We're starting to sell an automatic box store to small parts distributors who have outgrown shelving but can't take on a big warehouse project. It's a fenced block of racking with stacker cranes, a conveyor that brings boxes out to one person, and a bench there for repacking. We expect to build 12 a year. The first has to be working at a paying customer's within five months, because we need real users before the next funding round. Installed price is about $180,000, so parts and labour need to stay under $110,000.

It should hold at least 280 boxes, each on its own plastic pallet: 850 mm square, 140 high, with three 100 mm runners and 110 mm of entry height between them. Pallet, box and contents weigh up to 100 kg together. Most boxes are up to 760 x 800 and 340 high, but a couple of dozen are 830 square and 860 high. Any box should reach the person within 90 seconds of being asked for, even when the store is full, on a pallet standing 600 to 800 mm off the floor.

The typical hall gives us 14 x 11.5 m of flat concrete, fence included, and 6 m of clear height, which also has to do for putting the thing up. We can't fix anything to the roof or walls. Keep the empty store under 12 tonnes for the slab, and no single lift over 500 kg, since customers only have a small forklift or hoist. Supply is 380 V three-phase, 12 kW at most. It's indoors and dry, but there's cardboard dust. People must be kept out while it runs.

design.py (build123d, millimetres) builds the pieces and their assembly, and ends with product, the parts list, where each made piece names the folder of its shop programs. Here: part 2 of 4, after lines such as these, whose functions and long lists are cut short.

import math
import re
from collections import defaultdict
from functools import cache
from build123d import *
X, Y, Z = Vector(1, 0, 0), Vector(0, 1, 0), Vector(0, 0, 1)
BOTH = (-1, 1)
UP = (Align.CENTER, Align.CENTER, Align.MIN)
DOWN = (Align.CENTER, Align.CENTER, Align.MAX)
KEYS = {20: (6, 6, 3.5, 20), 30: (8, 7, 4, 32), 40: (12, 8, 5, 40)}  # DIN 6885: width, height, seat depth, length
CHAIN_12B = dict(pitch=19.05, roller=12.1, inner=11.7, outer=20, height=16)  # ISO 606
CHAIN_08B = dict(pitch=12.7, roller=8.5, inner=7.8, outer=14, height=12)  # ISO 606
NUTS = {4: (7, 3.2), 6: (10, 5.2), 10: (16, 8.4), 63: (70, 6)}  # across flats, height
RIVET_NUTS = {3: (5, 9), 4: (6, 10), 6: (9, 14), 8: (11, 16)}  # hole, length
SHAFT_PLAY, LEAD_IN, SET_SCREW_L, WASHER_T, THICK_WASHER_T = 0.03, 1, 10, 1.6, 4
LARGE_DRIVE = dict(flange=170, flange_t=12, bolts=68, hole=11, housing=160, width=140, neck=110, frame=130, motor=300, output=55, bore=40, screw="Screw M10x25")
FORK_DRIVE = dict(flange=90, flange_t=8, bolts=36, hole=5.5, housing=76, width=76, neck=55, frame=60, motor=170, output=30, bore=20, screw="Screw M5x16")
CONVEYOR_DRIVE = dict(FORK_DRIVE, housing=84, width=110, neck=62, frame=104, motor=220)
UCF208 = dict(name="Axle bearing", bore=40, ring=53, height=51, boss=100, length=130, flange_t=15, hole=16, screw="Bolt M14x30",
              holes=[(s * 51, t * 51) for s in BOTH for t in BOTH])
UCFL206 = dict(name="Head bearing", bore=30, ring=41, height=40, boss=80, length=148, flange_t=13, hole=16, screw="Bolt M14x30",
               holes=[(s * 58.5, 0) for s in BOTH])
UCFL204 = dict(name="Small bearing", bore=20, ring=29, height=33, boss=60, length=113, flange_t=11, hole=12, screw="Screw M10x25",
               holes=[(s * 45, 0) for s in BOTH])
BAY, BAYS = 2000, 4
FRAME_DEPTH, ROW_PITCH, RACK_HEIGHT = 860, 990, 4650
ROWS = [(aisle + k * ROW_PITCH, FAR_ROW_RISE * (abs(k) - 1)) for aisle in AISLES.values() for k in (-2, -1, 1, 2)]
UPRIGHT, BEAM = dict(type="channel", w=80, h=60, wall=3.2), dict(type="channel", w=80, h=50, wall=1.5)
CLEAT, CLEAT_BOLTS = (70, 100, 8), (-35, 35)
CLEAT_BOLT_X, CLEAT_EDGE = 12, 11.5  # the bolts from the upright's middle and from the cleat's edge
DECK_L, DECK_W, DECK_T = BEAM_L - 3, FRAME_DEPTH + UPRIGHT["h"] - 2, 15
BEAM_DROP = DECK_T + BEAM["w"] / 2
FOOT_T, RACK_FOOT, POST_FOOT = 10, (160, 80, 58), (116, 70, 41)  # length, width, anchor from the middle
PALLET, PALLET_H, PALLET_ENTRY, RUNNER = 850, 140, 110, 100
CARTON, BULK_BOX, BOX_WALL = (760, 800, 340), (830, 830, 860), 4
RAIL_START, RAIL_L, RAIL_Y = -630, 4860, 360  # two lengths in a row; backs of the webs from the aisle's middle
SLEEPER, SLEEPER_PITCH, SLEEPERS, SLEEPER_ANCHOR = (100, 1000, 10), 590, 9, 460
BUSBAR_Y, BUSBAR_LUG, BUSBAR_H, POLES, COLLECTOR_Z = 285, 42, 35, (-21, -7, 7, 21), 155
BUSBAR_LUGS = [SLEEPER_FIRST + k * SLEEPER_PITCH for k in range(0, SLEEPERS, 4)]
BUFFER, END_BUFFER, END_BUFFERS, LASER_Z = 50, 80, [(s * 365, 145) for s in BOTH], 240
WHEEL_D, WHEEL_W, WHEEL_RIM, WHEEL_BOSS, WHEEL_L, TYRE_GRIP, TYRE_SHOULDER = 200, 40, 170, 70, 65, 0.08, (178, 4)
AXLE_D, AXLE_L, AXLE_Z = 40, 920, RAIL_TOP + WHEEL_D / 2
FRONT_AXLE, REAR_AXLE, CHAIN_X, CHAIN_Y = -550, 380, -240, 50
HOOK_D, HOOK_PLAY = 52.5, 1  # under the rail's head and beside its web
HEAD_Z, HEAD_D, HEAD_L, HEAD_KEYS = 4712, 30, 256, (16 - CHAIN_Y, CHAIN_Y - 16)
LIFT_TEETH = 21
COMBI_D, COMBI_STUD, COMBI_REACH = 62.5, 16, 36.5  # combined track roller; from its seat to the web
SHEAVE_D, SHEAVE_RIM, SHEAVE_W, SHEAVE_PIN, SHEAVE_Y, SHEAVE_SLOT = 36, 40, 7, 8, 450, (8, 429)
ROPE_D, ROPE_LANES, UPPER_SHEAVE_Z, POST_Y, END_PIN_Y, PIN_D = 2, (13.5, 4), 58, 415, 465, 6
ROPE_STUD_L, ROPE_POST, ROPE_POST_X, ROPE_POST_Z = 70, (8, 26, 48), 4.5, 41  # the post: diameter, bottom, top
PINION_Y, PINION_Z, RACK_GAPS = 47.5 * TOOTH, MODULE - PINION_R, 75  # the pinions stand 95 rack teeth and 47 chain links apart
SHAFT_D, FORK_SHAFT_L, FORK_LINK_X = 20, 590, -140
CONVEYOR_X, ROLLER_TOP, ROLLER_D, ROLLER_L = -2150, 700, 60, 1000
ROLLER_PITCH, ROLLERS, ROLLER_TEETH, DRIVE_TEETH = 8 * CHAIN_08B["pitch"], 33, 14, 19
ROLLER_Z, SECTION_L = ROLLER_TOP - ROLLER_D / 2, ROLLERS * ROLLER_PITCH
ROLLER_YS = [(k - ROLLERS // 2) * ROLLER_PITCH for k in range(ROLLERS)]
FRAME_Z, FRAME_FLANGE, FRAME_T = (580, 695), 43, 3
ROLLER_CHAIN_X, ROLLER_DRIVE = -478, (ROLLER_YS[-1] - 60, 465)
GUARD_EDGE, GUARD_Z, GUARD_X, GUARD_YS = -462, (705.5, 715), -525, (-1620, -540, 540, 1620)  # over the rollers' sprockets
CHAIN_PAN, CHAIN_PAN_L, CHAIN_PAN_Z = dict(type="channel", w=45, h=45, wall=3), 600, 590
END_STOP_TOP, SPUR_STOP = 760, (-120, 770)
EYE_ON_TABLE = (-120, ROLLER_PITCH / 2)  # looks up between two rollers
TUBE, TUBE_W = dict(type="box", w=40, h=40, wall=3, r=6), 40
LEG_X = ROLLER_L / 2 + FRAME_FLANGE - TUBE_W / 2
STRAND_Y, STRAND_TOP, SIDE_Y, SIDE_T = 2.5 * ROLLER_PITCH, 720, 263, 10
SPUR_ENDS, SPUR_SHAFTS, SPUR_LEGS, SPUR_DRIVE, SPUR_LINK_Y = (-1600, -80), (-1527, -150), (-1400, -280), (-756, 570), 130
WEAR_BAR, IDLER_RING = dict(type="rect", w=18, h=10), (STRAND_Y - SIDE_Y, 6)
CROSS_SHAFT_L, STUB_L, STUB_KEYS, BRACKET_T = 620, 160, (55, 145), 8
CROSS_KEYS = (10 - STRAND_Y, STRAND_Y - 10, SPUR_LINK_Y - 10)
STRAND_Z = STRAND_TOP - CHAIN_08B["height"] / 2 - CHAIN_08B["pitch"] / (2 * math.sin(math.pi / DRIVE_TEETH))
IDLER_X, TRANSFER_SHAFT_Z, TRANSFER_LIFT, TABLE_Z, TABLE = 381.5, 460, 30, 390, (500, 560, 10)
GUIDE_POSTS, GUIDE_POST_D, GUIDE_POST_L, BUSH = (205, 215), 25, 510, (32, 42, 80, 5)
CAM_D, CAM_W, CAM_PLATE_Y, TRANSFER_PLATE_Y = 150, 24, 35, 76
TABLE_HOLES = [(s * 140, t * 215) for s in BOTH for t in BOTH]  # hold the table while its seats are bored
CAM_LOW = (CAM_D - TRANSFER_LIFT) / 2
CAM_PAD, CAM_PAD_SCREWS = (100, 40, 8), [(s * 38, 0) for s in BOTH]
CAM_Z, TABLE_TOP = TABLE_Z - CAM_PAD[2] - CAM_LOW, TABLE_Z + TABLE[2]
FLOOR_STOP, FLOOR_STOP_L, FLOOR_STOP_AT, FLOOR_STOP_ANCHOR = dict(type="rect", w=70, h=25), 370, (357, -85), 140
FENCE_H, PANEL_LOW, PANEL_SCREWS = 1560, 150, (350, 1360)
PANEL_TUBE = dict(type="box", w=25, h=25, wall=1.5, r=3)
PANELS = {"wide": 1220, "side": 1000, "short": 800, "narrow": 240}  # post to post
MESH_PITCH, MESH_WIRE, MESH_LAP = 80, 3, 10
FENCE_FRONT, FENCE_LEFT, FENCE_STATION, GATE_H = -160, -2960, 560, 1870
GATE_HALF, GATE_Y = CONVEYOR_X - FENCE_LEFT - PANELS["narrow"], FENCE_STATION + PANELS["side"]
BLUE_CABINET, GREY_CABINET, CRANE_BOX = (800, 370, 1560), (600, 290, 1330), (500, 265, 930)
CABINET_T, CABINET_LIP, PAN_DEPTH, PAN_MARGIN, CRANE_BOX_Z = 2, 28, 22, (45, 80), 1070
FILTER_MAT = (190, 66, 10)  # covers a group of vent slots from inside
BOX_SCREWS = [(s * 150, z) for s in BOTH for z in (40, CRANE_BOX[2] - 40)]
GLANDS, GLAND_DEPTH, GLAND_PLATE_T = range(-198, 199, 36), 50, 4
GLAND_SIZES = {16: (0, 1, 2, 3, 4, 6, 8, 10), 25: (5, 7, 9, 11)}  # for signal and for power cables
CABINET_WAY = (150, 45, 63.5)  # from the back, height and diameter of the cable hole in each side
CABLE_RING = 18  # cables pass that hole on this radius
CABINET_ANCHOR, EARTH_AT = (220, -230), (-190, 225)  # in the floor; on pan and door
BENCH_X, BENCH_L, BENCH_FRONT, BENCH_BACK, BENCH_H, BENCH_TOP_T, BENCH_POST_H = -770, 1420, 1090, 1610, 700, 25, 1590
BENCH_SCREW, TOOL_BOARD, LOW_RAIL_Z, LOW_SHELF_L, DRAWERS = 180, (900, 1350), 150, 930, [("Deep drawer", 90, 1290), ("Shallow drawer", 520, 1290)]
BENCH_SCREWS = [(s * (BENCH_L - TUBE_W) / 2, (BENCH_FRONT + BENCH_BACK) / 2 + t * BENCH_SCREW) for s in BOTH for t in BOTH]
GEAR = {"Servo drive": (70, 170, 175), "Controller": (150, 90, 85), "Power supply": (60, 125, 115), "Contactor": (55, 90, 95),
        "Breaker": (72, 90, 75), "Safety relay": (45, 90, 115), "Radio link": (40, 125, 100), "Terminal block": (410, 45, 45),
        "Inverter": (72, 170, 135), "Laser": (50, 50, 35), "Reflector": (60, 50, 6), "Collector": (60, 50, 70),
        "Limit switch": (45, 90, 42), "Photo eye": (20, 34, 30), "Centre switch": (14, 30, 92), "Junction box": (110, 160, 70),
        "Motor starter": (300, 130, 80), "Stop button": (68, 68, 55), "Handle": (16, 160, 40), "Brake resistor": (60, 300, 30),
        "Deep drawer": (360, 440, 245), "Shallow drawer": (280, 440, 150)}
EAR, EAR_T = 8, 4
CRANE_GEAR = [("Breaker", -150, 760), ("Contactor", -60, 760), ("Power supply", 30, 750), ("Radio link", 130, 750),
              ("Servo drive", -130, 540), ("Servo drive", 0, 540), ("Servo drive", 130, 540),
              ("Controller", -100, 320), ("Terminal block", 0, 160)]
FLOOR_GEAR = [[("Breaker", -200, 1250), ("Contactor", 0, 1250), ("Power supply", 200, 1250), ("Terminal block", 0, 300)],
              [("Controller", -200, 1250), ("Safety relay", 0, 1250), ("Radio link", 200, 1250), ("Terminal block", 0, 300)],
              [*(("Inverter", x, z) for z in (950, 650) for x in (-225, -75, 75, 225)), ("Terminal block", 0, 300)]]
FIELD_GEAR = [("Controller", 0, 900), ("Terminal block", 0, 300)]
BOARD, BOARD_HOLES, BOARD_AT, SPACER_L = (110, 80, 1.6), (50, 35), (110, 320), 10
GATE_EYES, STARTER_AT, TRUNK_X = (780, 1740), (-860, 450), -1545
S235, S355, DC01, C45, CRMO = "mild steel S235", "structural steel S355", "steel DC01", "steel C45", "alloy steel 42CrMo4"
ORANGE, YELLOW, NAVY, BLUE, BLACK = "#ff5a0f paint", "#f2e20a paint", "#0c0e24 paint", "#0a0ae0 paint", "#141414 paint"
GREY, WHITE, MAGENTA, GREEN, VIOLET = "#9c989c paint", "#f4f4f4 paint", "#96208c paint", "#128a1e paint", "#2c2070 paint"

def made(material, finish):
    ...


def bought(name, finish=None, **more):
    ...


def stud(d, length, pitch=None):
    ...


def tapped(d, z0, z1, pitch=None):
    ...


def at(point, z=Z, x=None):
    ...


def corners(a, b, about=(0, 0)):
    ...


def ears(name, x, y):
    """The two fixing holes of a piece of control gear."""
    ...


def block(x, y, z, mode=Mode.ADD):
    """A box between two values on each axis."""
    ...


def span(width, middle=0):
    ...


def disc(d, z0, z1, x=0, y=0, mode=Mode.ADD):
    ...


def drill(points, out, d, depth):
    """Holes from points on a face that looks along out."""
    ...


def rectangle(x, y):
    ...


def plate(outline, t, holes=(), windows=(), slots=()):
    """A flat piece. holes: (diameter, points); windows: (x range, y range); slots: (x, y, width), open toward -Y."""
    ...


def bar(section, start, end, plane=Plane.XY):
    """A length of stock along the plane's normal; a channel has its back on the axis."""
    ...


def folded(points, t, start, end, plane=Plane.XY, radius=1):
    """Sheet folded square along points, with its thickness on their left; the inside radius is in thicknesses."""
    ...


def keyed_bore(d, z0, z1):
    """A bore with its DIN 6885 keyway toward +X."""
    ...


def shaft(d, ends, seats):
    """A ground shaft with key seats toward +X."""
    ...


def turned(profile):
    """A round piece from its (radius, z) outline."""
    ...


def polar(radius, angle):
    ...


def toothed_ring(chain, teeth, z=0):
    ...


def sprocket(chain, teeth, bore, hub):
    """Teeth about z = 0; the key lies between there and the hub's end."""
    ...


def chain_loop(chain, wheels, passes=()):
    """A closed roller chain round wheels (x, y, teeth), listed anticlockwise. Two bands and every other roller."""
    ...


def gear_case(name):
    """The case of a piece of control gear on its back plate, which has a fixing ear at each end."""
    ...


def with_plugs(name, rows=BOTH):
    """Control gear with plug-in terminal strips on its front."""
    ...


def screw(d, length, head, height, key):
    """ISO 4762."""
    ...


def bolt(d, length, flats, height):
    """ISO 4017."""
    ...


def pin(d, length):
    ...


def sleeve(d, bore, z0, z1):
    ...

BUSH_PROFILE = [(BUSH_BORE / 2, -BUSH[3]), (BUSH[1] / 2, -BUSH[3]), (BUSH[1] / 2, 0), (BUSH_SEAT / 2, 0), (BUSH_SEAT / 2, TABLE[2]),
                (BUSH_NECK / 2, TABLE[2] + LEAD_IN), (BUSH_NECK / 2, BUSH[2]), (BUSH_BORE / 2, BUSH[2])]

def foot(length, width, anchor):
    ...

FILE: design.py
@made(S235, VIOLET)
def make_chain_pan():
    """Closes the chain in from below, where the conveyor stands outside the fence."""
    return bar(CHAIN_PAN, -CHAIN_PAN_L, 0)


@made(S235, VIOLET)
def make_chain_cap():
    return plate(rectangle((-ROLLER_L / 2 - FRAME_FLANGE, GUARD_EDGE), (FRAME_Z[0] + TUBE_W, GUARD_Z[1])), BRACKET_T)


@made(S235, VIOLET)
def make_end_stop():
    return plate(rectangle(span(ROLLER_L + 2 * FRAME_T), (FRAME_Z[0], END_STOP_TOP)), BRACKET_T)


@made(S235, BLACK)
def make_conveyor_leg():
    return bar(TUBE, FOOT_T, FRAME_Z[0])


@made(S235, MAGENTA)
def make_conveyor_tie():
    return bar(TUBE, *span(2 * LEG_X - TUBE_W))


@made(S235, GREEN)
def make_end_bar():
    return bar(TUBE, *span(2 * LEG_X + TUBE_W))


def drive_bracket(low, top):
    """Carries a conveyor gearmotor, whose shaft passes through the origin."""
    return plate(rectangle(span(120), (low, top)), BRACKET_T, [(5, flange_holes(CONVEYOR_DRIVE)), (30, [(0, 0)])])


@made(S235, BLACK)
def make_roller_drive_plate():
    """Laps the web of the conveyor's side."""
    return drive_bracket(-60, ROLLER_Z - 20 - ROLLER_DRIVE[1])


@made(S235, BLACK)
def make_spur_side():
    """A tab at its end stops a pallet that overruns."""
    (a, b), top, low, tab = SPUR_ENDS, STRAND_TOP - 8, 620, FRAME_Z[0] - 60
    left, right = SPUR_LEGS[0] - 30, SPUR_LEGS[1] + 30
    belly = span(GEAR["Motor starter"][0], STARTER_AT[0])
    outline = [(a, low), (left, low), (left, tab), (belly[0], tab), (belly[0], 360), (belly[1], 360), (belly[1], tab), (right, tab), (right, low),
               (b, low), (b, SPUR_STOP[1]), SPUR_STOP, (SPUR_STOP[0], top), (a, top)]
    holes = [(10, [(x + u, STRAND_Z) for x in SPUR_SHAFTS for u, _ in UCFL204["holes"]]),
             (5, flange_holes(CONVEYOR_DRIVE, SPUR_DRIVE)), (40, [SPUR_DRIVE]), (4, ears("Motor starter", *STARTER_AT))]
    return plate(outline, SIDE_T, holes, slots=[(x, STRAND_Z, 30) for x in SPUR_SHAFTS])


@made(S235, MAGENTA)
def make_spur_tie():
    with BuildPart() as piece:
        add(bar(TUBE, *span(2 * (SIDE_Y + SIDE_T))))
        drill([(x, -TUBE_W / 2, z) for x, z in ears("Photo eye", 0, 0)], -Y, RIVET_NUTS[4][0], TUBE["wall"])
    return piece.part


@made(S235, "#c8fae6 paint")
def make_spur_bridge():
    return plate(rectangle(span(150), span(2 * SIDE_Y)), BRACKET_T)


@made(S235, "blackened steel")
def make_spur_wear_bar():
    return bar(WEAR_BAR, SPUR_SHAFTS[0] + 50, SPUR_SHAFTS[1] - 50)


@made(C45, "#e6b48c paint")
def make_cross_shaft():
    return shaft(SHAFT_D, span(CROSS_SHAFT_L), CROSS_KEYS)


@made(C45, "steel")
def make_stub_shaft():
    return shaft(SHAFT_D, (0, STUB_L), STUB_KEYS)


@made(S235, BLACK)
def make_transfer_base():
    holes = [(GUIDE_POST_D + 0.3, corners(*GUIDE_POSTS)), (14, [(s * GUIDE_POSTS[0], 0) for s in BOTH]), (4, [p[::-1] for p in ears("Photo eye", 0, 0)])]
    return plate(rectangle(span(TABLE[0]), span(TABLE[0])), FOOT_T, holes)


@made(S355, "steel")
def make_guide_post():
    with BuildPart() as piece:
        disc(GUIDE_POST_D, 0, GUIDE_POST_L)
    return piece.part


@made(S235, BLACK)
def make_cam_plate():
    return drive_bracket(FOOT_T - CAM_Z, 50)


@made(C45, "blackened steel")
def make_lift_cam():
    """An eccentric, low toward +X, where a set screw bears on the key."""
    with BuildPart() as piece:
        disc(CAM_D, *span(CAM_W), x=-TRANSFER_LIFT / 2)
        keyed_bore(SHAFT_D, *span(CAM_W))
        drill([(CAM_LOW, 0, 0)], X, 8, CAM_LOW)
    return piece.part


@made(S235, BLACK)
def make_lift_table():
    holes = [(BUSH[0], corners(*GUIDE_POSTS)), (8, TABLE_HOLES), (6.6, CAM_PAD_SCREWS), (4, ears("Photo eye", *EYE_ON_TABLE))]
    return plate(rectangle(span(TABLE[0]), span(TABLE[1])), TABLE[2], holes)


@made("phosphor bronze", "bronze")
def make_cam_pad():
    """The eccentric slides on it, in grease."""
    return plate(rectangle(span(CAM_PAD[0]), span(CAM_PAD[1])), CAM_PAD[2], [(6, CAM_PAD_SCREWS)])


@made("phosphor bronze", "bronze")
def make_guide_bush():
    return turned(BUSH_PROFILE)


@made(S235, BLACK)
def make_transfer_side():
    foot_x, end, top = TABLE[0] / 2, IDLER_X + 30, STRAND_TOP - TRANSFER_LIFT - 8
    outline = [(-foot_x, TABLE_TOP), (foot_x, TABLE_TOP), (end, top - 70), (end, top), (-end, top), (-end, top - 70)]
    holes = [(30, [(0, TRANSFER_SHAFT_Z)]),
             (10, [(u, TRANSFER_SHAFT_Z) for u, _ in UCFL204["holes"]] + [(s * IDLER_X, STRAND_Z - TRANSFER_LIFT) for s in BOTH])]
    return plate(outline, SIDE_T, holes, [(span(460), (525, 625))])


@made(S235, "blackened steel")
def make_transfer_wear_bar():
    return bar(WEAR_BAR, *span(2 * IDLER_X - 100))


@made(S235, BLACK)
def make_transfer_drive_plate():
    return drive_bracket(TABLE_TOP - TRANSFER_SHAFT_Z, 50)


@made(S235, "#6e5a5a paint")
def make_floor_stop():
    with BuildPart() as piece:
        add(bar(FLOOR_STOP, *span(FLOOR_STOP_L)))
        drill([(0, FLOOR_STOP["h"] / 2, s * FLOOR_STOP_ANCHOR) for s in BOTH], Y, 14, FLOOR_STOP["h"])
    return piece.part


# ======================================================================== Fence
def post(height):
    """Drilled for rivet nuts on all four faces, so that a panel can leave it any way."""
    with BuildPart() as piece:
        add(bar(TUBE, FOOT_T, height))
        for out in (X, Y):
            drill([out * (TUBE_W / 2) + Z * z for z in PANEL_SCREWS], out, RIVET_NUTS[6][0], TUBE_W)
    return piece.part


@made(S355, BLACK)
def make_fence_post():
    return post(FENCE_H)


@made(S355, BLACK)
def make_gate_post():
    with BuildPart() as piece:
        add(post(GATE_H))
        drill([(x, TUBE_W / 2, z) for height in GATE_EYES for x, z in ears("Photo eye", 0, height)], Y, RIVET_NUTS[4][0], TUBE["wall"])
    return piece.part


@made(S235, BLACK)
def make_gate_beam():
    return bar(TUBE, *span(2 * GATE_HALF - TUBE_W))


@made(S355, BLACK)
def make_post_foot():
    return foot(*POST_FOOT)


@made(S235, BLACK)
def make_panel_stile():
    """Its screws clamp the +X wall, and are reached through the other."""
    with BuildPart() as piece:
        add(bar(PANEL_TUBE, PANEL_LOW, FENCE_H))
        drill([(PANEL_TUBE["w"] / 2, 0, z) for z in PANEL_SCREWS], X, 6.6, PANEL_TUBE["wall"])
        drill([(-PANEL_TUBE["w"] / 2, 0, z) for z in PANEL_SCREWS], -X, 11, PANEL_TUBE["wall"])
    return piece.part


def opening(kind):
    return PANELS[kind] - TUBE_W - 2 * PANEL_TUBE["w"]


@made(S235, BLACK)
def make_wide_rail():
    return bar(PANEL_TUBE, *span(opening("wide")))


@made(S235, BLACK)
def make_side_rail():
    return bar(PANEL_TUBE, *span(opening("side")))


@made(S235, BLACK)
def make_short_rail():
    return bar(PANEL_TUBE, *span(opening("short")))


@made(S235, BLACK)
def make_narrow_rail():
    return bar(PANEL_TUBE, *span(opening("narrow")))


# ======================================================================== Cabinets (back on y = 0, front toward -Y)
def door_screws(size):
    return [(s * (size[0] / 2 - 16), z) for s in BOTH for z in (60, size[2] / 2, size[2] - 60)]


def door_fittings(size):
    return [("Handle", s * size[0] / 5, size[2] * 0.5) for s in BOTH] + [("Stop button", 0, size[2] * 0.75)]


def door_vents(size):
    """The heights of a door's two groups of vent slots."""
    return 160, size[2] - 90


def cabinet_shell(size, cable_ways=True):
    (w, d, h), t = size, CABINET_T
    lip = w / 2 - CABINET_LIP
    with BuildPart() as piece:
        add(folded([(lip, -d), (w / 2, -d), (w / 2, 0), (-w / 2, 0), (-w / 2, -d), (-lip, -d)], t, t, h - t))
        drill([(x, -d, z) for x, z in door_screws(size)], -Y, RIVET_NUTS[4][0], t)
        if cable_ways:
            drill([(w / 2, -CABINET_WAY[0], CABINET_WAY[1])], X, CABINET_WAY[2], w)
    return piece.part


def cabinet_end(size, holes=()):
    return plate(rectangle(span(size[0]), (-size[1], 0)), CABINET_T, holes)


def cabinet_floor(size):
    return cabinet_end(size, [(14, [(s * CABINET_ANCHOR[0], CABINET_ANCHOR[1]) for s in BOTH])])


def cabinet_door(size):
    """A screwed cover with two handles, a stop button and vent slots. Without hinges."""
    w, _, h = size
    holes = [(5, door_screws(size)), (RIVET_NUTS[4][0], [p for fitting in door_fittings(size) for p in ears(*fitting)]),
             (22, [door_fittings(size)[-1][1:]]), (6.6, [EARTH_AT])]
    with BuildPart() as piece:
        add(plate(rectangle(span(w - 8), (4, h - 4)), CABINET_T, holes))
        with Locations(*[(0, z, 0) for z in door_vents(size)]), GridLocations(90, 14, 2, 4):
            Box(80, 5, 3 * CABINET_T, mode=Mode.SUBTRACT)
    return piece.part


def gear_pan(size, gear):
    half = size[0] / 2 - PAN_MARGIN[0]
    with BuildPart() as piece:
        add(folded([(-half, -CABINET_T), (-half, -PAN_DEPTH), (half, -PAN_DEPTH), (half, -CABINET_T)], CABINET_T, PAN_MARGIN[1], size[2] - PAN_MARGIN[1]))
        drill(sorted({(x, -PAN_DEPTH, z) for item in gear for x, z in ears(*item)}), -Y, RIVET_NUTS[4][0], CABINET_T)
        drill([(EARTH_AT[0], -PAN_DEPTH, EARTH_AT[1])], -Y, RIVET_NUTS[6][0], CABINET_T)
    return piece.part


@made(DC01, BLUE)
def make_blue_shell():
    return cabinet_shell(BLUE_CABINET)


@made(DC01, BLUE)
def make_blue_end():
    return cabinet_end(BLUE_CABINET)


@made(DC01, BLUE)
def make_blue_floor():
    return cabinet_floor(BLUE_CABINET)


@made(DC01, BLUE)
def make_blue_door():
    return cabinet_door(BLUE_CABINET)


@made(DC01, GREY)
def make_blue_pan():
    return gear_pan(BLUE_CABINET, sum(FLOOR_GEAR, []))


@made(DC01, WHITE)
def make_grey_shell():
    return cabinet_shell(GREY_CABINET)


@made(DC01, WHITE)
def make_grey_end():
    return cabinet_end(GREY_CABINET)


@made(DC01, WHITE)
def make_grey_floor():
    return cabinet_floor(GREY_CABINET)


@made(DC01, WHITE)
def make_grey_door():
    return cabinet_door(GREY_CABINET)


@made(DC01, GREY)
def make_grey_pan():
    return gear_pan(GREY_CABINET, FIELD_GEAR)


@made(DC01, YELLOW)
def make_box_shell():
    with BuildPart() as piece:
        add(cabinet_shell(CRANE_BOX, cable_ways=False))
        drill([(x, 0, z) for x, z in BOX_SCREWS], Y, 9, CABINET_T)
    return piece.part


@made(DC01, YELLOW)
def make_box_end():
    return cabinet_end(CRANE_BOX)


@made(DC01, YELLOW)
def make_gland_plate():
    holes = [(d, [(GLANDS[k], -GLAND_DEPTH) for k in spots]) for d, spots in GLAND_SIZES.items()]
    return plate(rectangle(span(CRANE_BOX[0]), (-CRANE_BOX[1], 0)), GLAND_PLATE_T, holes)


@made(DC01, YELLOW)
def make_box_door():
    return cabinet_door(CRANE_BOX)


@made(DC01, GREY)
def make_box_pan():
    with BuildPart() as piece:
        add(gear_pan(CRANE_BOX, CRANE_GEAR))
        drill([(x, -PAN_DEPTH, z) for x, z in corners(*BOARD_HOLES, BOARD_AT)], -Y, RIVET_NUTS[3][0], CABINET_T)
    return piece.part


@made("FR4", "green plastic")
def make_brake_board():
    """Switches the three 24 V motor brakes on the PLC's release signals."""
    return plate(rectangle(span(BOARD[0]), span(BOARD[1])), BOARD[2], [(3.2, corners(*BOARD_HOLES))])


# ======================================================================== Workbench
@made(S235, BLACK)
def make_bench_post():
    return bar(TUBE, FOOT_T, BENCH_POST_H)


@made(S235, BLACK)
def make_bench_leg():
    return bar(TUBE, FOOT_T, BENCH_H - BENCH_TOP_T)


@made(S235, BLACK)
def make_bench_side_rail():
    with BuildPart() as piece:
        add(bar(TUBE, *span(BENCH_BACK - BENCH_FRONT - TUBE_W)))
        drill([(0, TUBE_W / 2, s * BENCH_SCREW) for s in BOTH], Y, 5.5, TUBE_W)
    return piece.part


@made(S235, BLACK)
def make_bench_long_rail():
    return bar(TUBE, *span(BENCH_L - 2 * TUBE_W))


@made("plywood", WHITE)
def make_bench_top():
    with BuildPart() as piece:
        add(plate(rectangle(span(BENCH_L), (BENCH_FRONT - 55, BENCH_BACK - TUBE_W / 2)), BENCH_TOP_T))
        drill(BENCH_SCREWS, -Z, 3.5, 21)
        drill([p for item in DRAWERS for p in ears(*item)], -Z, 3, 18)
    return piece.part


@made(DC01, BLACK)
def make_tool_board():
    with BuildPart() as piece:
        with BuildSketch():
            Rectangle(BENCH_L, TOOL_BOARD[1] - TOOL_BOARD[0])
            with GridLocations(76, 76, 17, 5):
                Rectangle(14, 14, mode=Mode.SUBTRACT)
        extrude(amount=CABINET_T)
    return piece.part


def bench_shelf(length, depth, lip):
    """A shelf with its back edge on y = 0 and its front edge folded down."""
    return folded([(0, CABINET_T), (-depth, CABINET_T), (-depth, -lip)], CABINET_T, *span(length), Plane.YZ)


@made(DC01, GREY)
def make_bench_canopy():
    return bench_shelf(BENCH_L, 320, 60)


@made(DC01, BLACK)
def make_bench_back():
    """Keeps people from crawling under the bench or reaching across it. Its return closes the gap to the gate post."""
    back, side = BENCH_BACK + TUBE_W / 2 + CABINET_T, CONVEYOR_X + GATE_HALF + TUBE_W / 2 + 6 - BENCH_X
    return folded([(BENCH_L / 2, back), (side, back), (side, GATE_Y - 10)], CABINET_T, 100, BENCH_POST_H)


@made(DC01, WHITE)
def make_low_shelf():
    return bench_shelf(LOW_SHELF_L, BENCH_BACK - BENCH_FRONT + TUBE_W + 5, 25)


# ======================================================================== Bought drives and bearings
TRAVEL_MOTOR = "servo gearmotor 380 V 1.5 kW 3000 rpm, 24 V brake, absolute encoder, bevel gearbox 20:1, hollow shaft 40 with clamp ring"
HOIST_MOTOR = "servo gearmotor 380 V 2.2 kW 3000 rpm, 24 V brake, absolute encoder, bevel gearbox 40:1, hollow shaft 40 with clamp ring"
FORK_MOTOR = "servo gearmotor 380 V 0.4 kW 3000 rpm, 24 V brake, absolute encoder, slip clutch, hypoid gearbox 60:1, hollow shaft 20 with clamp ring"
CONVEYOR_MOTOR = "gear motor 380 V 0.37 kW 1400 rpm with brake and encoder, hypoid gearbox 25:1, hollow shaft 20 with clamp ring"
CONVEYOR_ROLLER = "conveyor roller 60 x 1000 with sealed bearings, sprocket 08B z14 and axle tapped M8"
IDLER = "idler sprocket 08B z19 with sealed ball bearing, bore 10"


def flange_holes(drive, about=(0, 0)):
    return corners(drive["bolts"], drive["bolts"], about)


def socket(drive, which=1):
    """Where a cable meets a gearmotor: its power (1) or encoder (-1) plug."""
    return Vector(drive["neck"] + drive["motor"] + 15, which * drive["frame"] / 5, drive["width"] / 2)


def gearmotor(drive, servo=True):
    """Flange on z = 0, output along Z, motor along +X with brake and encoder at its end."""
    width, frame, neck, end = drive["width"], drive["frame"], drive["neck"], drive["neck"] + drive["motor"]
    with BuildPart() as piece:
        with BuildSketch():
            RectangleRounded(drive["flange"], drive["flange"], 6)
        extrude(amount=drive["flange_t"])
        disc(drive["housing"], 0, width)
        block((0, neck), span(0.55 * frame), span(0.7 * frame, width / 2))
        for start, stop, size in ((neck, end - 0.3 * drive["motor"], frame), (neck, end, 0.88 * frame)):
            with BuildSketch(Plane((start, 0, width / 2), x_dir=Y, z_dir=X)) as section:
                if servo:
                    Rectangle(size, size)
                    chamfer(section.vertices(), size / 8)
                else:
                    Circle(size / 2)
            extrude(amount=stop - start)
        with Locations(*[at(socket(drive, s), X) for s in (BOTH if servo else (1,))]):
            Cylinder(frame / 8, 15, align=DOWN)
        disc(drive["output"] + 0.1, 0, width, mode=Mode.SUBTRACT)
        drill([(*p, drive["flange_t"]) for p in flange_holes(drive)], Z, drive["hole"], drive["flange_t"])
    return piece.part


def hollow_shaft(drive):
    with BuildPart() as piece:
        disc(drive["output"], 1, drive["width"])
        keyed_bore(drive["bore"], 0, drive["width"])
    return piece.part


@bought(TRAVEL_MOTOR, "#2a2c2e paint", grams=33000)
def make_travel_gearmotor():
    return gearmotor(LARGE_DRIVE)


@bought(TRAVEL_MOTOR, "steel", grams=1150)
def make_travel_output():
    return hollow_shaft(LARGE_DRIVE)


@bought(HOIST_MOTOR, "#2a2c2e paint", grams=38000)
def make_hoist_gearmotor():
    return gearmotor(LARGE_DRIVE)


@bought(HOIST_MOTOR, "steel", grams=1150)
def make_hoist_output():
    return hollow_shaft(LARGE_DRIVE)


@bought(FORK_MOTOR, "#2a2c2e paint", grams=4600)
def make_fork_gearmotor():
    return gearmotor(FORK_DRIVE)


@bought(FORK_MOTOR, "steel", grams=220)
def make_fork_output():
    return hollow_shaft(FORK_DRIVE)


@bought(CONVEYOR_MOTOR, "#1e8278 paint", grams=9500)
def make_conveyor_gearmotor():
    return gearmotor(CONVEYOR_DRIVE, servo=False)


@bought(CONVEYOR_MOTOR, "steel", grams=320)
def make_conveyor_output():
    return hollow_shaft(CONVEYOR_DRIVE)


def bearing_housing(unit):
    with BuildPart() as piece:
        with BuildSketch():
            if len(unit["holes"]) == 4:
                RectangleRounded(unit["length"], unit["length"], 14)
            else:
                SlotOverall(unit["length"], unit["boss"] / 2)
        extrude(amount=unit["flange_t"])
        disc(unit["boss"], 0, 0.75 * unit["height"])
        disc(unit["ring"] + 0.1, 0, unit["height"], mode=Mode.SUBTRACT)
        drill([(*p, unit["flange_t"]) for p in unit["holes"]], Z, unit["hole"], unit["flange_t"])
    return piece.part


def bearing_insert(unit):
    return sleeve(unit["ring"], unit["bore"], 2, unit["height"])


@bought("flange bearing UCF208 with clamp collar", "#3c4044 paint", grams=1600)
def make_axle_bearing():
    return bearing_housing(UCF208)


@bought("flange bearing UCF208 with clamp collar", "steel", grams=300)
def make_axle_bearing_ring():
    return bearing_insert(UCF208)


@bought("flange bearing UCFL206 with clamp collar", "#3c4044 paint", grams=750)
def make_head_bearing():
    return bearing_housing(UCFL206)


@bought("flange bearing UCFL206 with clamp collar", "steel", grams=150)
def make_head_bearing_ring():
    return bearing_insert(UCFL206)


@bought("flange bearing UCFL204 with clamp collar", "#3c4044 paint", grams=400)
def make_small_bearing():
    return bearing_housing(UCFL204)


@bought("flange bearing UCFL204 with clamp collar", "steel", grams=70)
def make_small_bearing_ring():
    return bearing_insert(UCFL204)


def combined_roller(d, reach):
    with BuildPart() as piece:
        disc(COMBI_STUD, -COMBI_STUD, 0)
        disc(40, 0, 10)
        disc(d, 10, 32)
        with Locations((0, 0, reach - 12)):
            Cylinder(12, 20, rotation=(0, 90, 0))
    return piece.part


@bought("combined track roller 62.5, sealed, side roller set by an eccentric, stud M16", "steel", grams=620, threads=stud(COMBI_STUD, COMBI_STUD))
def make_track_roller():
    return combined_roller(COMBI_D, COMBI_REACH - 0.2)


@bought("combined track roller 52.5, sealed, side roller set by an eccentric, stud M16", "steel", grams=480, threads=stud(COMBI_STUD, COMBI_STUD))
def make_hook_roller():
    return combined_roller(HOOK_D, COMBI_REACH - HOOK_PLAY)


def cam_follower(d, width, stud_d, stud_l):
    return turned([(0, -stud_l), (stud_d / 2, -stud_l), (stud_d / 2, 0), (d / 2 - 2.5, 0), (d / 2 - 2.5, 0.8), (d / 2, 0.8), (d / 2, width + 0.8), (0, width + 0.8)])


@bought("cam follower KR22 PP with thrust face, stud M10 x 1", "steel", grams=45, threads=stud(10, 23, 1))
def make_base_roller():
    return cam_follower(22, 12, 10, 23)


@bought("cam follower KR19 PP with thrust face, short stud M8", "steel", grams=25, threads=stud(8, 8))
def make_fork_roller():
    return cam_follower(19, 11, 8, 8)  # the catalogue's stud is 20 long, and is ordered cut to 8


@bought("press-on polyurethane tyre 200/170 x 40 on a steel band", "#3a3a3a plastic", grams=1100)
def make_tyre():
    return sleeve(WHEEL_D, WHEEL_RIM - TYRE_GRIP, 0, WHEEL_W)


@bought("sprocket 12B-1 z21, hardened, taper clamp bush 40", "blackened steel", grams=1700)
def make_hoist_sprocket():
    return sprocket(CHAIN_12B, LIFT_TEETH, AXLE_D, 76)


@bought("sprocket 12B-1 z21, hardened, taper clamp bush 30", "blackened steel", grams=1800)
def make_head_sprocket():
    return sprocket(CHAIN_12B, LIFT_TEETH, HEAD_D, 70)


@bought("sprocket 08B-1 z19, hardened, taper clamp bush 20", "blackened steel", grams=400)
def make_small_sprocket():
    return sprocket(CHAIN_08B, DRIVE_TEETH, SHAFT_D, 45)


@bought(IDLER, "blackened steel", grams=280)
def make_idler_sprocket():
    with BuildPart() as piece:
        add(toothed_ring(CHAIN_08B, DRIVE_TEETH))
        disc(20.1, *span(CHAIN_08B["outer"]), mode=Mode.SUBTRACT)
    return piece.part


@bought(IDLER, "steel", grams=32)
def make_idler_ring():
    return sleeve(20, 10.2, *IDLER_RING)


@bought("roller chain 12B-1, 496 links", "blackened steel", grams=10900)
def make_lift_chain():
    return chain_loop(CHAIN_12B, [(CHAIN_X, AXLE_Z, LIFT_TEETH), (CHAIN_X, HEAD_Z, LIFT_TEETH)])


@bought("roller chain 08B-1 with an offset link, 113 links", "blackened steel", grams=990)
def make_fork_chain():
    return chain_loop(CHAIN_08B, [(s * PINION_Y, PINION_Z, DRIVE_TEETH) for s in BOTH])


@bought("roller chain 08B-1, 540 links", "blackened steel", grams=4700)
def make_roller_chain():
    rollers = [(y, ROLLER_Z, ROLLER_TEETH) for y in ROLLER_YS]
    return chain_loop(CHAIN_08B, [rollers[0], (*ROLLER_DRIVE, DRIVE_TEETH), rollers[-1]], rollers)


@bought("roller chain 08B-1 with straight plates, 236 links", "blackened steel", grams=2050)
def make_spur_chain():
    return chain_loop(CHAIN_08B, [(x, STRAND_Z, DRIVE_TEETH) for x in SPUR_SHAFTS])


@bought("roller chain 08B-1, 116 links", "blackened steel", grams=1000)
def make_link_chain():
    return chain_loop(CHAIN_08B, [(*SPUR_DRIVE, DRIVE_TEETH), (SPUR_SHAFTS[1], STRAND_Z, DRIVE_TEETH)])


@bought("roller chain 08B-1 with straight plates, 146 links", "blackened steel", grams=1250)
def make_transfer_chain():
    top = STRAND_Z - TRANSFER_LIFT
    return chain_loop(CHAIN_08B, [(-IDLER_X, top, DRIVE_TEETH), (0, TRANSFER_SHAFT_Z, DRIVE_TEETH), (IDLER_X, top, DRIVE_TEETH)])


@bought(CONVEYOR_ROLLER, "#ececec paint", grams=3100)
def make_conveyor_roller():
    with BuildPart() as piece:
        disc(ROLLER_D, ROLLER_CHAIN_X + 15, ROLLER_L / 2 - 5)
        disc(40, ROLLER_CHAIN_X, 0)
        add(toothed_ring(CHAIN_08B, ROLLER_TEETH, ROLLER_CHAIN_X))
        disc(15.1, *span(ROLLER_L), mode=Mode.SUBTRACT)
    return piece.part


@bought(CONVEYOR_ROLLER, "steel", grams=1350, threads=tapped(8, -ROLLER_L / 2, 20 - ROLLER_L / 2) + tapped(8, ROLLER_L / 2, ROLLER_L / 2 - 20))
def make_roller_axle():
    with BuildPart() as piece:
        disc(15, *span(ROLLER_L))
        for s in BOTH:
            drill([Z * (s * ROLLER_L / 2)], Z * s, 8, 20)
    return piece.part


@bought("rubber buffer 50 x 50, stud M10", "black rubber", material="rubber", grams=160, threads=stud(10, 12))
def make_buffer():
    return turned([(0, -12), (5, -12), (5, 0), (25, 0), (25, BUFFER - 6), (19, BUFFER), (0, BUFFER)])


@bought("cellular polyurethane crane buffer 80 x 80, 400 J, stud M12", "black rubber", material="rubber", grams=400, threads=stud(12, 12))
def make_end_buffer():
    r = END_BUFFER / 2
    return turned([(0, -12), (6, -12), (6, 0), (r, 0), (r, END_BUFFER - 8), (r - 8, END_BUFFER), (0, END_BUFFER)])


# ======================================================================== Bought control gear
@bought("enclosed conductor bar, 4 poles, 380 V 50 A", "#1c3a24 plastic", material="PVC", grams=7500)
def make_conductor_bar():
    with BuildPart() as piece:
        block((0, RAIL_L), span(60), (0, BUSBAR_H))
        for y in POLES:
            block((0, RAIL_L), span(7, y), (BUSBAR_H - 12, BUSBAR_H), Mode.SUBTRACT)
        for x in BUSBAR_LUGS:
            block(span(30, x), (30, BUSBAR_LUG + 10), (0, 8))
        drill([(x, BUSBAR_LUG, 8) for x in BUSBAR_LUGS], Z, 6.6, 8)
    return piece.part


@bought("current collector, 4 sprung shoes, 380 V 40 A", "black plastic", grams=700)
def make_collector():
    with BuildPart() as piece:
        add(gear_case("Collector"))
        for y in POLES:
            block(span(5, y), (SLEEPER[2] + BUSBAR_H - 12 - COLLECTOR_Z, 0), (20, 65))
    return piece.part


@bought("servo drive 380 V 3 kW, 9 A rated, 25 A peak, with safe torque off", "#30343a plastic", grams=1900)
def make_servo_drive():
    return with_plugs("Servo drive")


@bought("PLC 24 V, 24 inputs, 16 outputs, Ethernet", "#4a5560 plastic", grams=600)
def make_controller():
    return with_plugs("Controller")


@bought("power supply 380 V to 24 V 10 A", "aluminium", grams=1000)
def make_power_supply():
    return with_plugs("Power supply")


@bought("contactor 3 poles 380 V 32 A, coil 24 V", "grey plastic", grams=550)
def make_contactor():
    return with_plugs("Contactor")

@bought("isolating circuit breaker 4 poles 380 V 32 A", "white plastic", grams=480)
def make_breaker():
    return with_plugs("Breaker", (0,))


@bought("two-channel safety relay 24 V with manual reset", "yellow plastic", grams=300)
def make_safety_relay():
    return with_plugs("Safety relay")


@bought("wireless Ethernet link 24 V", "#30343a plastic", grams=350)
def make_radio_link():
    return with_plugs("Radio link", (-1,))


@bought("plug-in terminal strip 60 ways 380 V 32 A with earth bar and branch fuses", "grey plastic", grams=700)
def make_terminal_block():
    return with_plugs("Terminal block")


@bought("frequency inverter 380 V 0.4 kW with safe torque off", "#30343a plastic", grams=1000)
def make_inverter():
    return with_plugs("Inverter", (-1,))


def with_knob(name, d, height):
    """Control gear with a lens or button on its front."""
    depth = GEAR[name][2]
    with BuildPart() as piece:
        add(gear_case(name))
        disc(d, depth, depth + height)
    return piece.part


@bought("laser distance sensor 24 V, 30 m", "#1e50a0 plastic", grams=250)
def make_laser():
    return with_knob("Laser", 26, 2)


@bought("laser reflector", "white plastic", grams=30)
def make_reflector():
    return gear_case("Reflector")


@bought("inductive limit switch 24 V, side sensing to 15 mm", "#2a0c0c plastic", grams=220)
def make_limit_switch():
    return gear_case("Limit switch")


@bought("photoelectric sensor 24 V", "black plastic", grams=30)
def make_photo_eye():
    return with_knob("Photo eye", 12, 1)


@bought("inductive proximity switch 24 V, to 6 mm", "#e08a1e plastic", grams=70)
def make_centre_switch():
    return gear_case("Centre switch")


@bought("braking resistor 500 W in an aluminium case, with thermal switch", "aluminium", grams=1100)
def make_brake_resistor():
    return gear_case("Brake resistor")


@bought("junction box IP65 with keyed plugs and strain relief", "grey plastic", grams=700)
def make_junction_box():
    return gear_case("Junction box")


@bought("field distributor 380 V with four motor switches and sensor sockets, IP65", "#d2c81e plastic", grams=2200)
def make_motor_starter():
    return gear_case("Motor starter")


@bought("emergency stop button in its case, two contacts 24 V", "#c81e1e plastic", grams=180)
def make_stop_button():
    return with_knob("Stop button", 40, 22)


def gland(d, bore):
    with BuildPart() as piece:
        add(bolt(d, 8, d + 5, 6))
        disc(d + 2, 6, d + 1)
        disc(bore, -8, d + 1, mode=Mode.SUBTRACT)
    return piece.part


@bought("cable gland M16 x 1.5", "black plastic", grams=9, threads=stud(16, 8, 1.5))
def make_gland_m16():
    return gland(16, 9)


@bought("cable gland M25 x 1.5", "black plastic", grams=25, threads=stud(25, 8, 1.5))
def make_gland_m25():
    return gland(25, 16)


@bought("cable gland M63 x 1.5 with a six-hole insert and blanks", "black plastic", grams=180, threads=stud(63, 12, 1.5))
def make_gland_m63():
    with BuildPart() as piece:
        add(bolt(63, 12, NUTS[63][0], 16))
        drill([(*polar(CABLE_RING, k * math.pi / 3), 16) for k in range(6)], Z, 16, 28)
    return piece.part


@bought("gland lock nut M63 x 1.5", "black plastic", grams=15, threads=tapped(63, 0, NUTS[63][1], 1.5))
def make_lock_nut_m63():
    return nut(63)


@bought("coarse filter mat 190 x 66 x 10 with self-adhesive edges", "white plastic", grams=3)
def make_filter_mat():
    width, height, t = FILTER_MAT
    return plate(rectangle(span(width), span(height)), t)


@bought("bow handle 160", "black plastic", grams=60)
def make_handle():
    w, h, d = GEAR["Handle"]
    with BuildPart() as piece:
        add(gear_case("Handle"))
        block(span(w), span(h - 28), (0, d - 12), Mode.SUBTRACT)
    return piece.part


# ======================================================================== Bought furniture, mesh and loads
def drawer(name):
    w, h, d = GEAR[name]
    with BuildPart() as piece:
        add(gear_case(name))
        block(span(w - 80), (h / 2, h / 2 + 3), (40, 55))
    return piece.part


@bought("under-bench drawer unit 360 x 245", "#b4b0dc paint", grams=6500)
def make_deep_drawer():
    return drawer("Deep drawer")


@bought("under-bench drawer unit 280 x 150", "#b4b0dc paint", grams=4200)
def make_shallow_drawer():
    return drawer("Shallow drawer")


def mesh(kind):
    """Diamond mesh with a selvedge, lapped onto the panel's frame."""
    width, height = opening(kind), FENCE_H - PANEL_LOW - 2 * PANEL_TUBE["h"]
    across, high = round(width / MESH_PITCH), round(height / MESH_PITCH)
    step, fill, holes = (width / across / 2, height / high / 2), 1 - math.sqrt(2) * MESH_WIRE / MESH_PITCH, []
    for i in range(-across, across + 1):
        for k in range(-high + (i + across + 1) % 2, high + 1, 2):
            diamond = [(i + fill, k), (i, k + fill), (i - fill, k), (i, k - fill)]
            holes.append(Wire.make_polygon([(u * step[0], v * step[1]) for u, v in diamond if abs(u) <= across and abs(v) <= high]))
    with BuildPart() as piece:
        rim = Wire.make_rect(width + 2 * MESH_LAP, height + 2 * MESH_LAP)
        extrude(Face(rim, holes), amount=MESH_WIRE, dir=Z, clean=False)
    return piece.part


@bought("diamond steel mesh 3 mm, cut 1150 wide", "#c8c83c paint", material=S235)
def make_wide_mesh():
    return mesh("wide")


@bought("diamond steel mesh 3 mm, cut 930 wide", "#c8c83c paint", material=S235)
def make_side_mesh():
    return mesh("side")


@bought("diamond steel mesh 3 mm, cut 730 wide", "#c8c83c paint", material=S235)
def make_short_mesh():
    return mesh("short")


@bought("diamond steel mesh 3 mm, cut 170 wide", "#c8c83c paint", material=S235)
def make_narrow_mesh():
    return mesh("narrow")


def pallet():
    """Three runners along Y; the tines enter between them."""
    with BuildPart() as piece:
        Box(PALLET, PALLET, PALLET_H, align=UP)
        for s in BOTH:
            block((s * RUNNER / 2, s * (PALLET / 2 - RUNNER)), span(PALLET), (0, PALLET_ENTRY), Mode.SUBTRACT)
    return piece.part


def closed_box(size):
    with BuildPart() as piece:
        Box(*size, align=UP)
        with Locations((0, 0, BOX_WALL)):
            Box(*(v - 2 * BOX_WALL for v in size), align=UP, mode=Mode.SUBTRACT)
        drill([(0, 0, 0)], -Z, 20, BOX_WALL)  # a vent in the floor
    return piece.part


@bought("plastic pallet 850 x 850, blue", "#0a0af0 plastic", material="HDPE", grams=8000, prop=True)
def make_blue_pallet():
    return pallet()


@bought("plastic pallet 850 x 850, cyan", "#00c0ff plastic", material="HDPE", grams=8000, prop=True)
def make_cyan_pallet():
    return pallet()


@bought("carton 760 x 800 x 340", "#ffff9c paint", material="card", grams=2000, prop=True)
def make_carton():
    return closed_box(CARTON)


@bought("bulk box 830 x 830 x 860", "#00f0f0 plastic", material="PP", grams=9000, prop=True)
def make_bulk_box():
    return closed_box(BULK_BOX)


# ======================================================================== Fasteners
def floor_anchor(d, flats, grip):
    """Without the part in the concrete."""
    with BuildPart() as piece:
        add(bolt(d, grip, flats, 0.9 * d))
        disc(2 * d, 0, d / 5)
    return piece.part


@bought("concrete anchor M12 with washer", "zinc steel")
def make_anchor_m12():
    return floor_anchor(12, 18, FOOT_T)


@bought("short concrete anchor M12 with washer", "zinc steel")
def make_short_anchor():
    return floor_anchor(12, 18, CABINET_T)


@bought("long concrete anchor M12 with washer", "zinc steel")
def make_long_anchor():
    return floor_anchor(12, 18, FLOOR_STOP["h"])


@bought("concrete anchor M16 with washer", "zinc steel")
def make_anchor_m16():
    return floor_anchor(16, 24, SLEEPER[2])


def parallel_key(d):
    """As it lies in a shaft along Z, toward +X."""
    width, height, seat, length = KEYS[d]
    with BuildPart() as piece:
        with BuildSketch(Plane.YZ.offset(d / 2 - seat)):
            SlotOverall(length, width, rotation=90)
        extrude(amount=height)
    return piece.part


@bought("parallel key DIN 6885 A 6x6x20", "steel")
def make_key_20():
    return parallel_key(20)


@bought("parallel key DIN 6885 A 8x7x32", "steel")
def make_key_30():
    return parallel_key(30)


@bought("parallel key DIN 6885 A 12x8x40", "steel")
def make_key_40():
    return parallel_key(40)


@bought("ISO4762 M3x6")
def make_screw_m3x6():
    return screw(3, 6, 5.5, 3, 2.5)


@bought("ISO4762 M4x8")
def make_screw_m4x8():
    return screw(4, 8, 7, 4, 3)


@bought("ISO4762 M4x10")
def make_screw_m4x10():
    return screw(4, 10, 7, 4, 3)


@bought("ISO4762 M4x12")
def make_screw_m4x12():
    return screw(4, 12, 7, 4, 3)


@bought("ISO4762 M5x16")
def make_screw_m5x16():
    return screw(5, 16, 8.5, 5, 4)


@bought("ISO4762 M6x8")
def make_screw_m6x8():
    return screw(6, 8, 10, 6, 5)


@bought("ISO4762 M6x12")
def make_screw_m6x12():
    return screw(6, 12, 10, 6, 5)


@bought("ISO4762 M6x16")
def make_screw_m6x16():
    return screw(6, 16, 10, 6, 5)


@bought("ISO4762 M6x30")
def make_screw_m6x30():
    return screw(6, 30, 10, 6, 5)


@bought("ISO4762 M8x16")
def make_screw_m8x16():
    return screw(8, 16, 13, 8, 6)


@bought("ISO4762 M8x20")
def make_screw_m8x20():
    return screw(8, 20, 13, 8, 6)


@bought("ISO4762 M8x30")
def make_screw_m8x30():
    return screw(8, 30, 13, 8, 6)


@bought("ISO4762 M8x40")
def make_screw_m8x40():
    return screw(8, 40, 13, 8, 6)


@bought("ISO4762 M8x70")
def make_screw_m8x70():
    return screw(8, 70, 13, 8, 6)


@bought("ISO4762 M10x25")
def make_screw_m10x25():
    return screw(10, 25, 16, 10, 8)


@bought("ISO4762 M10x30")
def make_screw_m10x30():
    return screw(10, 30, 16, 10, 8)


@bought("ISO4017 M8x12")
def make_bolt_m8x12():
    return bolt(8, 12, 13, 5.3)


@bought("ISO4017 M10x60")
def make_bolt_m10x60():
    return bolt(10, 60, 16, 6.4)


@bought("ISO4017 M12x20")
def make_bolt_m12x20():
    return bolt(12, 20, 18, 7.5)


@bought("ISO4017 M14x30")
def make_bolt_m14x30():
    return bolt(14, 30, 21, 8.8)


@bought("ISO4017 M20x40")
def make_bolt_m20x40():
    return bolt(20, 40, 30, 12.5)


def nut(d):
    flats, height = NUTS[d]
    with BuildPart() as piece:
        with BuildSketch():
            RegularPolygon(flats / 2, 6, major_radius=False)
            Circle(d / 2, mode=Mode.SUBTRACT)
        extrude(amount=height)
    return piece.part


@bought("ISO4032 M4")
def make_nut_m4():
    return nut(4)


@bought("ISO4032 M6")
def make_nut_m6():
    return nut(6)


@bought("ISO4032 M10")
def make_nut_m10():
    return nut(10)


@bought("ISO4032 M10x1")
def make_fine_nut_m10():
    return nut(10)


@bought("ISO7089 M8")
def make_washer_m8():
    return sleeve(16, 8.4, 0, WASHER_T)


@bought("heavy washer DIN 7349 10.5", "zinc steel")
def make_thick_washer():
    return sleeve(25, 10.5, 0, THICK_WASHER_T)


def rivet_nut(d):
    """Without its small head and the bulb that setting raises behind the sheet."""
    hole, length = RIVET_NUTS[d]
    return sleeve(hole, d, -length, 0)


@bought("knurled rivet nut M3, small head", "zinc steel", threads=tapped(3, -3, -RIVET_NUTS[3][1]))
def make_rivet_nut_m3():
    return rivet_nut(3)


@bought("knurled rivet nut M4, small head", "zinc steel", threads=tapped(4, -3, -RIVET_NUTS[4][1]))
def make_rivet_nut_m4():
    return rivet_nut(4)


@bought("knurled rivet nut M6, small head", "zinc steel", threads=tapped(6, -4.5, -RIVET_NUTS[6][1]))
def make_rivet_nut_m6():
    return rivet_nut(6)


@bought("knurled rivet nut M8, small head", "zinc steel", threads=tapped(8, -6, -RIVET_NUTS[8][1]))
def make_rivet_nut_m8():
    return rivet_nut(8)


@bought("swaged stud M4x70 for 2 mm wire rope", "steel", threads=stud(4, ROPE_STUD_L))
def make_rope_stud():
    return turned(rectangle((0, 2), (-ROPE_STUD_L, 0)))


@bought("centre-grooved pin ISO 8742 8x50", "steel")
def make_pin_8x50():
    return pin(SHEAVE_PIN, 50)


@bought("ISO2338 12x40")
def make_dowel_12x40():
    return pin(12, 40)


@bought("grooved pin DIN 1469 6x12", "steel")
def make_pin_6x12():
    return pin(PIN_D, 12)


def sunk_screw(length):
    """ISO 10642 M5."""
    with BuildPart() as piece:
        add(turned([(0, -length), (2.5, -length), (2.5, -3.1), (5.6, 0), (0, 0)]))
        with BuildSketch():
            RegularPolygon(1.5, 6, major_radius=False)
        extrude(amount=-2.2, mode=Mode.SUBTRACT)
    return piece.part


@bought("ISO10642 M5x12")
def make_sunk_screw_m5x12():
    return sunk_screw(12)


@bought("ISO10642 M5x16")
def make_sunk_screw_m5x16():
    return sunk_screw(16)


@bought("ISO4026 M8x10")
def make_set_screw():
    with BuildPart() as piece:
        add(turned([(0, -SET_SCREW_L), (3.4, -SET_SCREW_L), (4, 0.6 - SET_SCREW_L), (4, 0), (0, 0)]))
        with BuildSketch():
            RegularPolygon(2, 6, major_radius=False)
        extrude(amount=-4.5, mode=Mode.SUBTRACT)
    return piece.part


@bought("shoulder screw ISO 7379 8x8 M6", "blackened steel", threads=stud(6, 11))
def make_shoulder_screw():
    return turned([(0, -11), (3, -11), (3, 0), (4, 0), (4, 8), (6.5, 8), (6.5, 13.5), (0, 13.5)])


@bought("pan head wood screw 4x20", "zinc steel", threads=stud(4, 20, -1.8))
def make_short_wood_screw():
    return screw(4, 20, 8, 3, 2.5)


@bought("pan head wood screw 5x60", "zinc steel", threads=stud(5, 60, -2.2))
def make_long_wood_screw():
    return screw(5, 60, 10, 3.7, 3)


@bought("hexagon spacer M3x10, male and female", "brass", threads=stud(3, 6) + tapped(3, SPACER_L, 3))
def make_spacer():
    with BuildPart() as piece:
        add(bolt(3, 6, 5.5, SPACER_L))
        drill([(0, 0, SPACER_L)], Z, 3, SPACER_L - 3)
    return piece.part


# ======================================================================== How it goes together
PLACES, BODIES = defaultdict(list), defaultdict(list, ground=[])
ENDS = {-1: Rot(0, 0, 180), 1: Location()}
JOINS, JOINTS, COUPLES, STOPS, DRIVES, FOLLOWERS, CABLES, MOUNTED, TOOLS = ([] for _ in range(9))


class Unit:
    """A sub-assembly with its own frame: it names its copies and keeps their order of assembly."""

    def __init__(self, name, frame=Location(), body="ground"):
        self.name, self.frame, self.body, self.steps = name, frame, body, []

    def part(self, name, place=Location(), body=None):
        return Unit(f"{self.name} {name}", self.frame * place, body or self.body)

    def within(self, place):
        """The same unit, seen from another frame."""
        unit = Unit(self.name, self.frame * place, self.body)
        unit.steps = self.steps
        return unit

    def point(self, p):
        return [round(v, 3) for v in (self.frame * Pos(Vector(p))).position]

    def way(self, v):
        return [round(a - b, 3) for a, b in zip(self.point(v), self.point((0, 0, 0)))]

    def add(self, piece, places=(Location(),), body=None):
        names = []
        for place in places:
            PLACES[piece].append(self.frame * place)
            names.append(f"{piece}-{len(PLACES[piece])}")
        BODIES[body or self.body] += names
        return names

    def step(self, names, way=Z, travel=100):
        self.steps.append({"put": names, "from": self.way(way), "travel": travel})

    def put(self, piece, places=(Location(),), way=Z, travel=100, body=None, **joins):
        """Copies of one piece in one step; weld=, press= and so on join each of them to each copy named."""
        names = self.add(piece, places, body)
        self.step(names, way, travel)
        for kind, others in joins.items():
            join(names, others, kind)
        return names

    def fasten(self, piece, points, out=Z, travel=45, **joins):
        return self.put(piece, [at(p, out) for p in points], out, travel, **joins)

    def screw_on(self, piece, face, points, height, travel=45):
        return self.fasten(piece, [(face * Pos(*p, height)).position for p in points], Plane(face).z_dir, travel)

    def rivet_nuts(self, d, face, points, sheet):
        join(self.screw_on(f"Rivet nut M{d}", face, points, 0, 20), sheet, "crimp")

    def mount(self, piece, face, screw_name="Screw M4x10", sheet=None):
        """Control gear on two screws; a thin sheet gets rivet nuts for them."""
        if sheet:
            self.rivet_nuts(4, face, ears(piece, 0, 0), sheet)
        self.put(piece, [face], Plane(face).z_dir, 30)
        self.screw_on("Screw M4x12" if sheet else screw_name, face, ears(piece, 0, 0), EAR_T, GEAR[piece][2] + 25)

    def thread(self, piece, place):
        self.steps.append({"put": self.add(piece, [place]), "in_place": "threaded"})
        return self.steps[-1]["put"][0]

    def fit(self, unit, way=Z, travel=100):
        self.fit_all([unit], way, travel)

    def fit_all(self, units, way=Z, travel=100):
        self.steps += [{"group": unit.name, "steps": unit.steps} for unit in units]
        self.step(["@" + unit.name for unit in units], way, travel)

    def joint(self, name, kind, on, point, axis, **more):
        """Each joint moves the body of its own name."""
        JOINTS.append({"name": name, "type": kind, "on": on, "moves": name, "at": self.point(point), "axis": self.way(axis), **more})


def last(piece, count=1):
    return [f"{piece}-{k + 1}" for k in range(len(PLACES[piece]))][-count:]


def join(these, those, kind):
    JOINS.extend([a, b, kind] for a in these for b in those)


def pair(these, those, kind):
    JOINS.extend([a, b, kind] for a, b in zip(these, those))


def couple(follows, drive, between, **how):
    COUPLES.append({"follows": follows, "drive": drive, "between": between, **how})


def stop(joint, value, *between):
    STOPS.append({"joint": joint, "at": value, "between": list(between)})


def drive(joint, by, rated, peak, speed):
    DRIVES.append({"joint": joint, "by": by, "rated": rated, "peak": peak, "speed": speed, "brake": True})


def keyed_shaft(parent, name, piece, place, d, seats):
    """A shaft with its keys, on a hinge of its own."""
    unit = Unit(name + " set", parent.frame, name)
    unit.shaft = unit.put(piece, [place])
    unit.put(f"Key {d}", [place * Pos(0, 0, z) for z in seats], Plane(place).x_dir, 20, press=unit.shaft)  # snug, and kept in by the hubs
    parent.joint(name, "hinge", parent.body, place.position, Plane(place).z_dir)
    return unit


def fit_bearing(unit, kind, face, turning, thin_wall=0):
    """The play in its holes sets a shaft in line. A thin wall takes through bolts."""
    ring, holes, seat = unit.add(kind["name"] + " ring", [face], turning.body), kind["holes"], kind["flange_t"]
    unit.step(unit.add(kind["name"], [face]) + ring, Plane(face).z_dir, 70)
    join(ring, turning.shaft, "clamp")
    if thin_wall:
        unit.screw_on("Screw M10x30", face, holes, seat)
        nuts = unit.add("Nut M10", [face * Rot(180, 0, 0) * Pos(*p, thin_wall) for p in holes])
        unit.steps.append({"put": nuts, "path": [unit.way(Plane(face).z_dir * -12), [0, 0, -35], [0, face.position.Y, 0]]})
    elif kind is UCFL204:
        unit.screw_on("Thick washer", face, holes, seat)
        unit.screw_on(kind["screw"], face, holes, seat + THICK_WASHER_T)
    else:
        unit.screw_on(kind["screw"], face, holes, seat)


def fit_gearmotor(unit, name, face, case_body, turning, travel):
    """The hollow output sits on a key, and its clamp ring holds it along the shaft."""
    both = unit.add(name + " gearmotor", [face], case_body) + unit.add(name + " output", [face], turning.body)
    join(both[1:], turning.shaft, "clamp")
    unit.step(both, Plane(face).z_dir, travel)
    return both


def screw_gearmotor(unit, kind, face):
    unit.screw_on(kind["screw"], face, flange_holes(kind), kind["flange_t"], kind["width"] + 20)


def set_screw(unit, hub, d, z):
    place = hub * at((0, (d - SHAFT_PLAY) / 2 + SET_SCREW_L, z), Y)
    unit.put("Set screw", [place], Plane(place).z_dir, 30)


def anchor(unit, places, reach, z=FOOT_T, piece="Anchor M12"):
    MOUNTED.extend(unit.fasten(piece, [(place * Pos(s * reach, 0, z)).position for place in places for s in BOTH], Z, 90))


# ---- Racks
FRAME_SIDES = {s: Rot(0, 0, 90 + 90 * s) * Pos(0, -FRAME_DEPTH / 2) for s in BOTH}


def hang_shelves(store, level):
    """One level of all rows; gives its decks by row and bay."""
    shelves = {(row, k): Pos((k + 0.5) * BAY, y, level + rise) for row, (y, rise) in enumerate(ROWS) for k in range(BAYS)}
    bolt_x = BAY / 2 - CLEAT_BOLT_X
    for s, side in FRAME_SIDES.items():
        beams = [store.part(f"beam {level}.{row + 1}.{k + 1}.{s + 2}", shelf * side * Pos(0, -UPRIGHT["h"] / 2, -BEAM_DROP)) for (row, k), shelf in shelves.items()]
        for beam in beams:
            beam.put("Beam cleat", [at((end * bolt_x, 0, 0), -Y, X * end) for end in BOTH], -Y, weld=beam.put("Shelf beam", [at((0, 0, 0), X, -Z)]))
        store.fit_all(beams)
        store.fasten("Bolt M8x12", [beam.point((end * bolt_x, UPRIGHT["wall"], z)) for beam in beams for end in BOTH for z in CLEAT_BOLTS], -Y * s, 20)
    decks = store.put("Deck", [shelf * Pos(0, 0, -DECK_T) for shelf in shelves.values()])
    pair(2 * decks, last("Shelf beam", 2 * len(decks)), "rests")
    return dict(zip(shelves, decks))
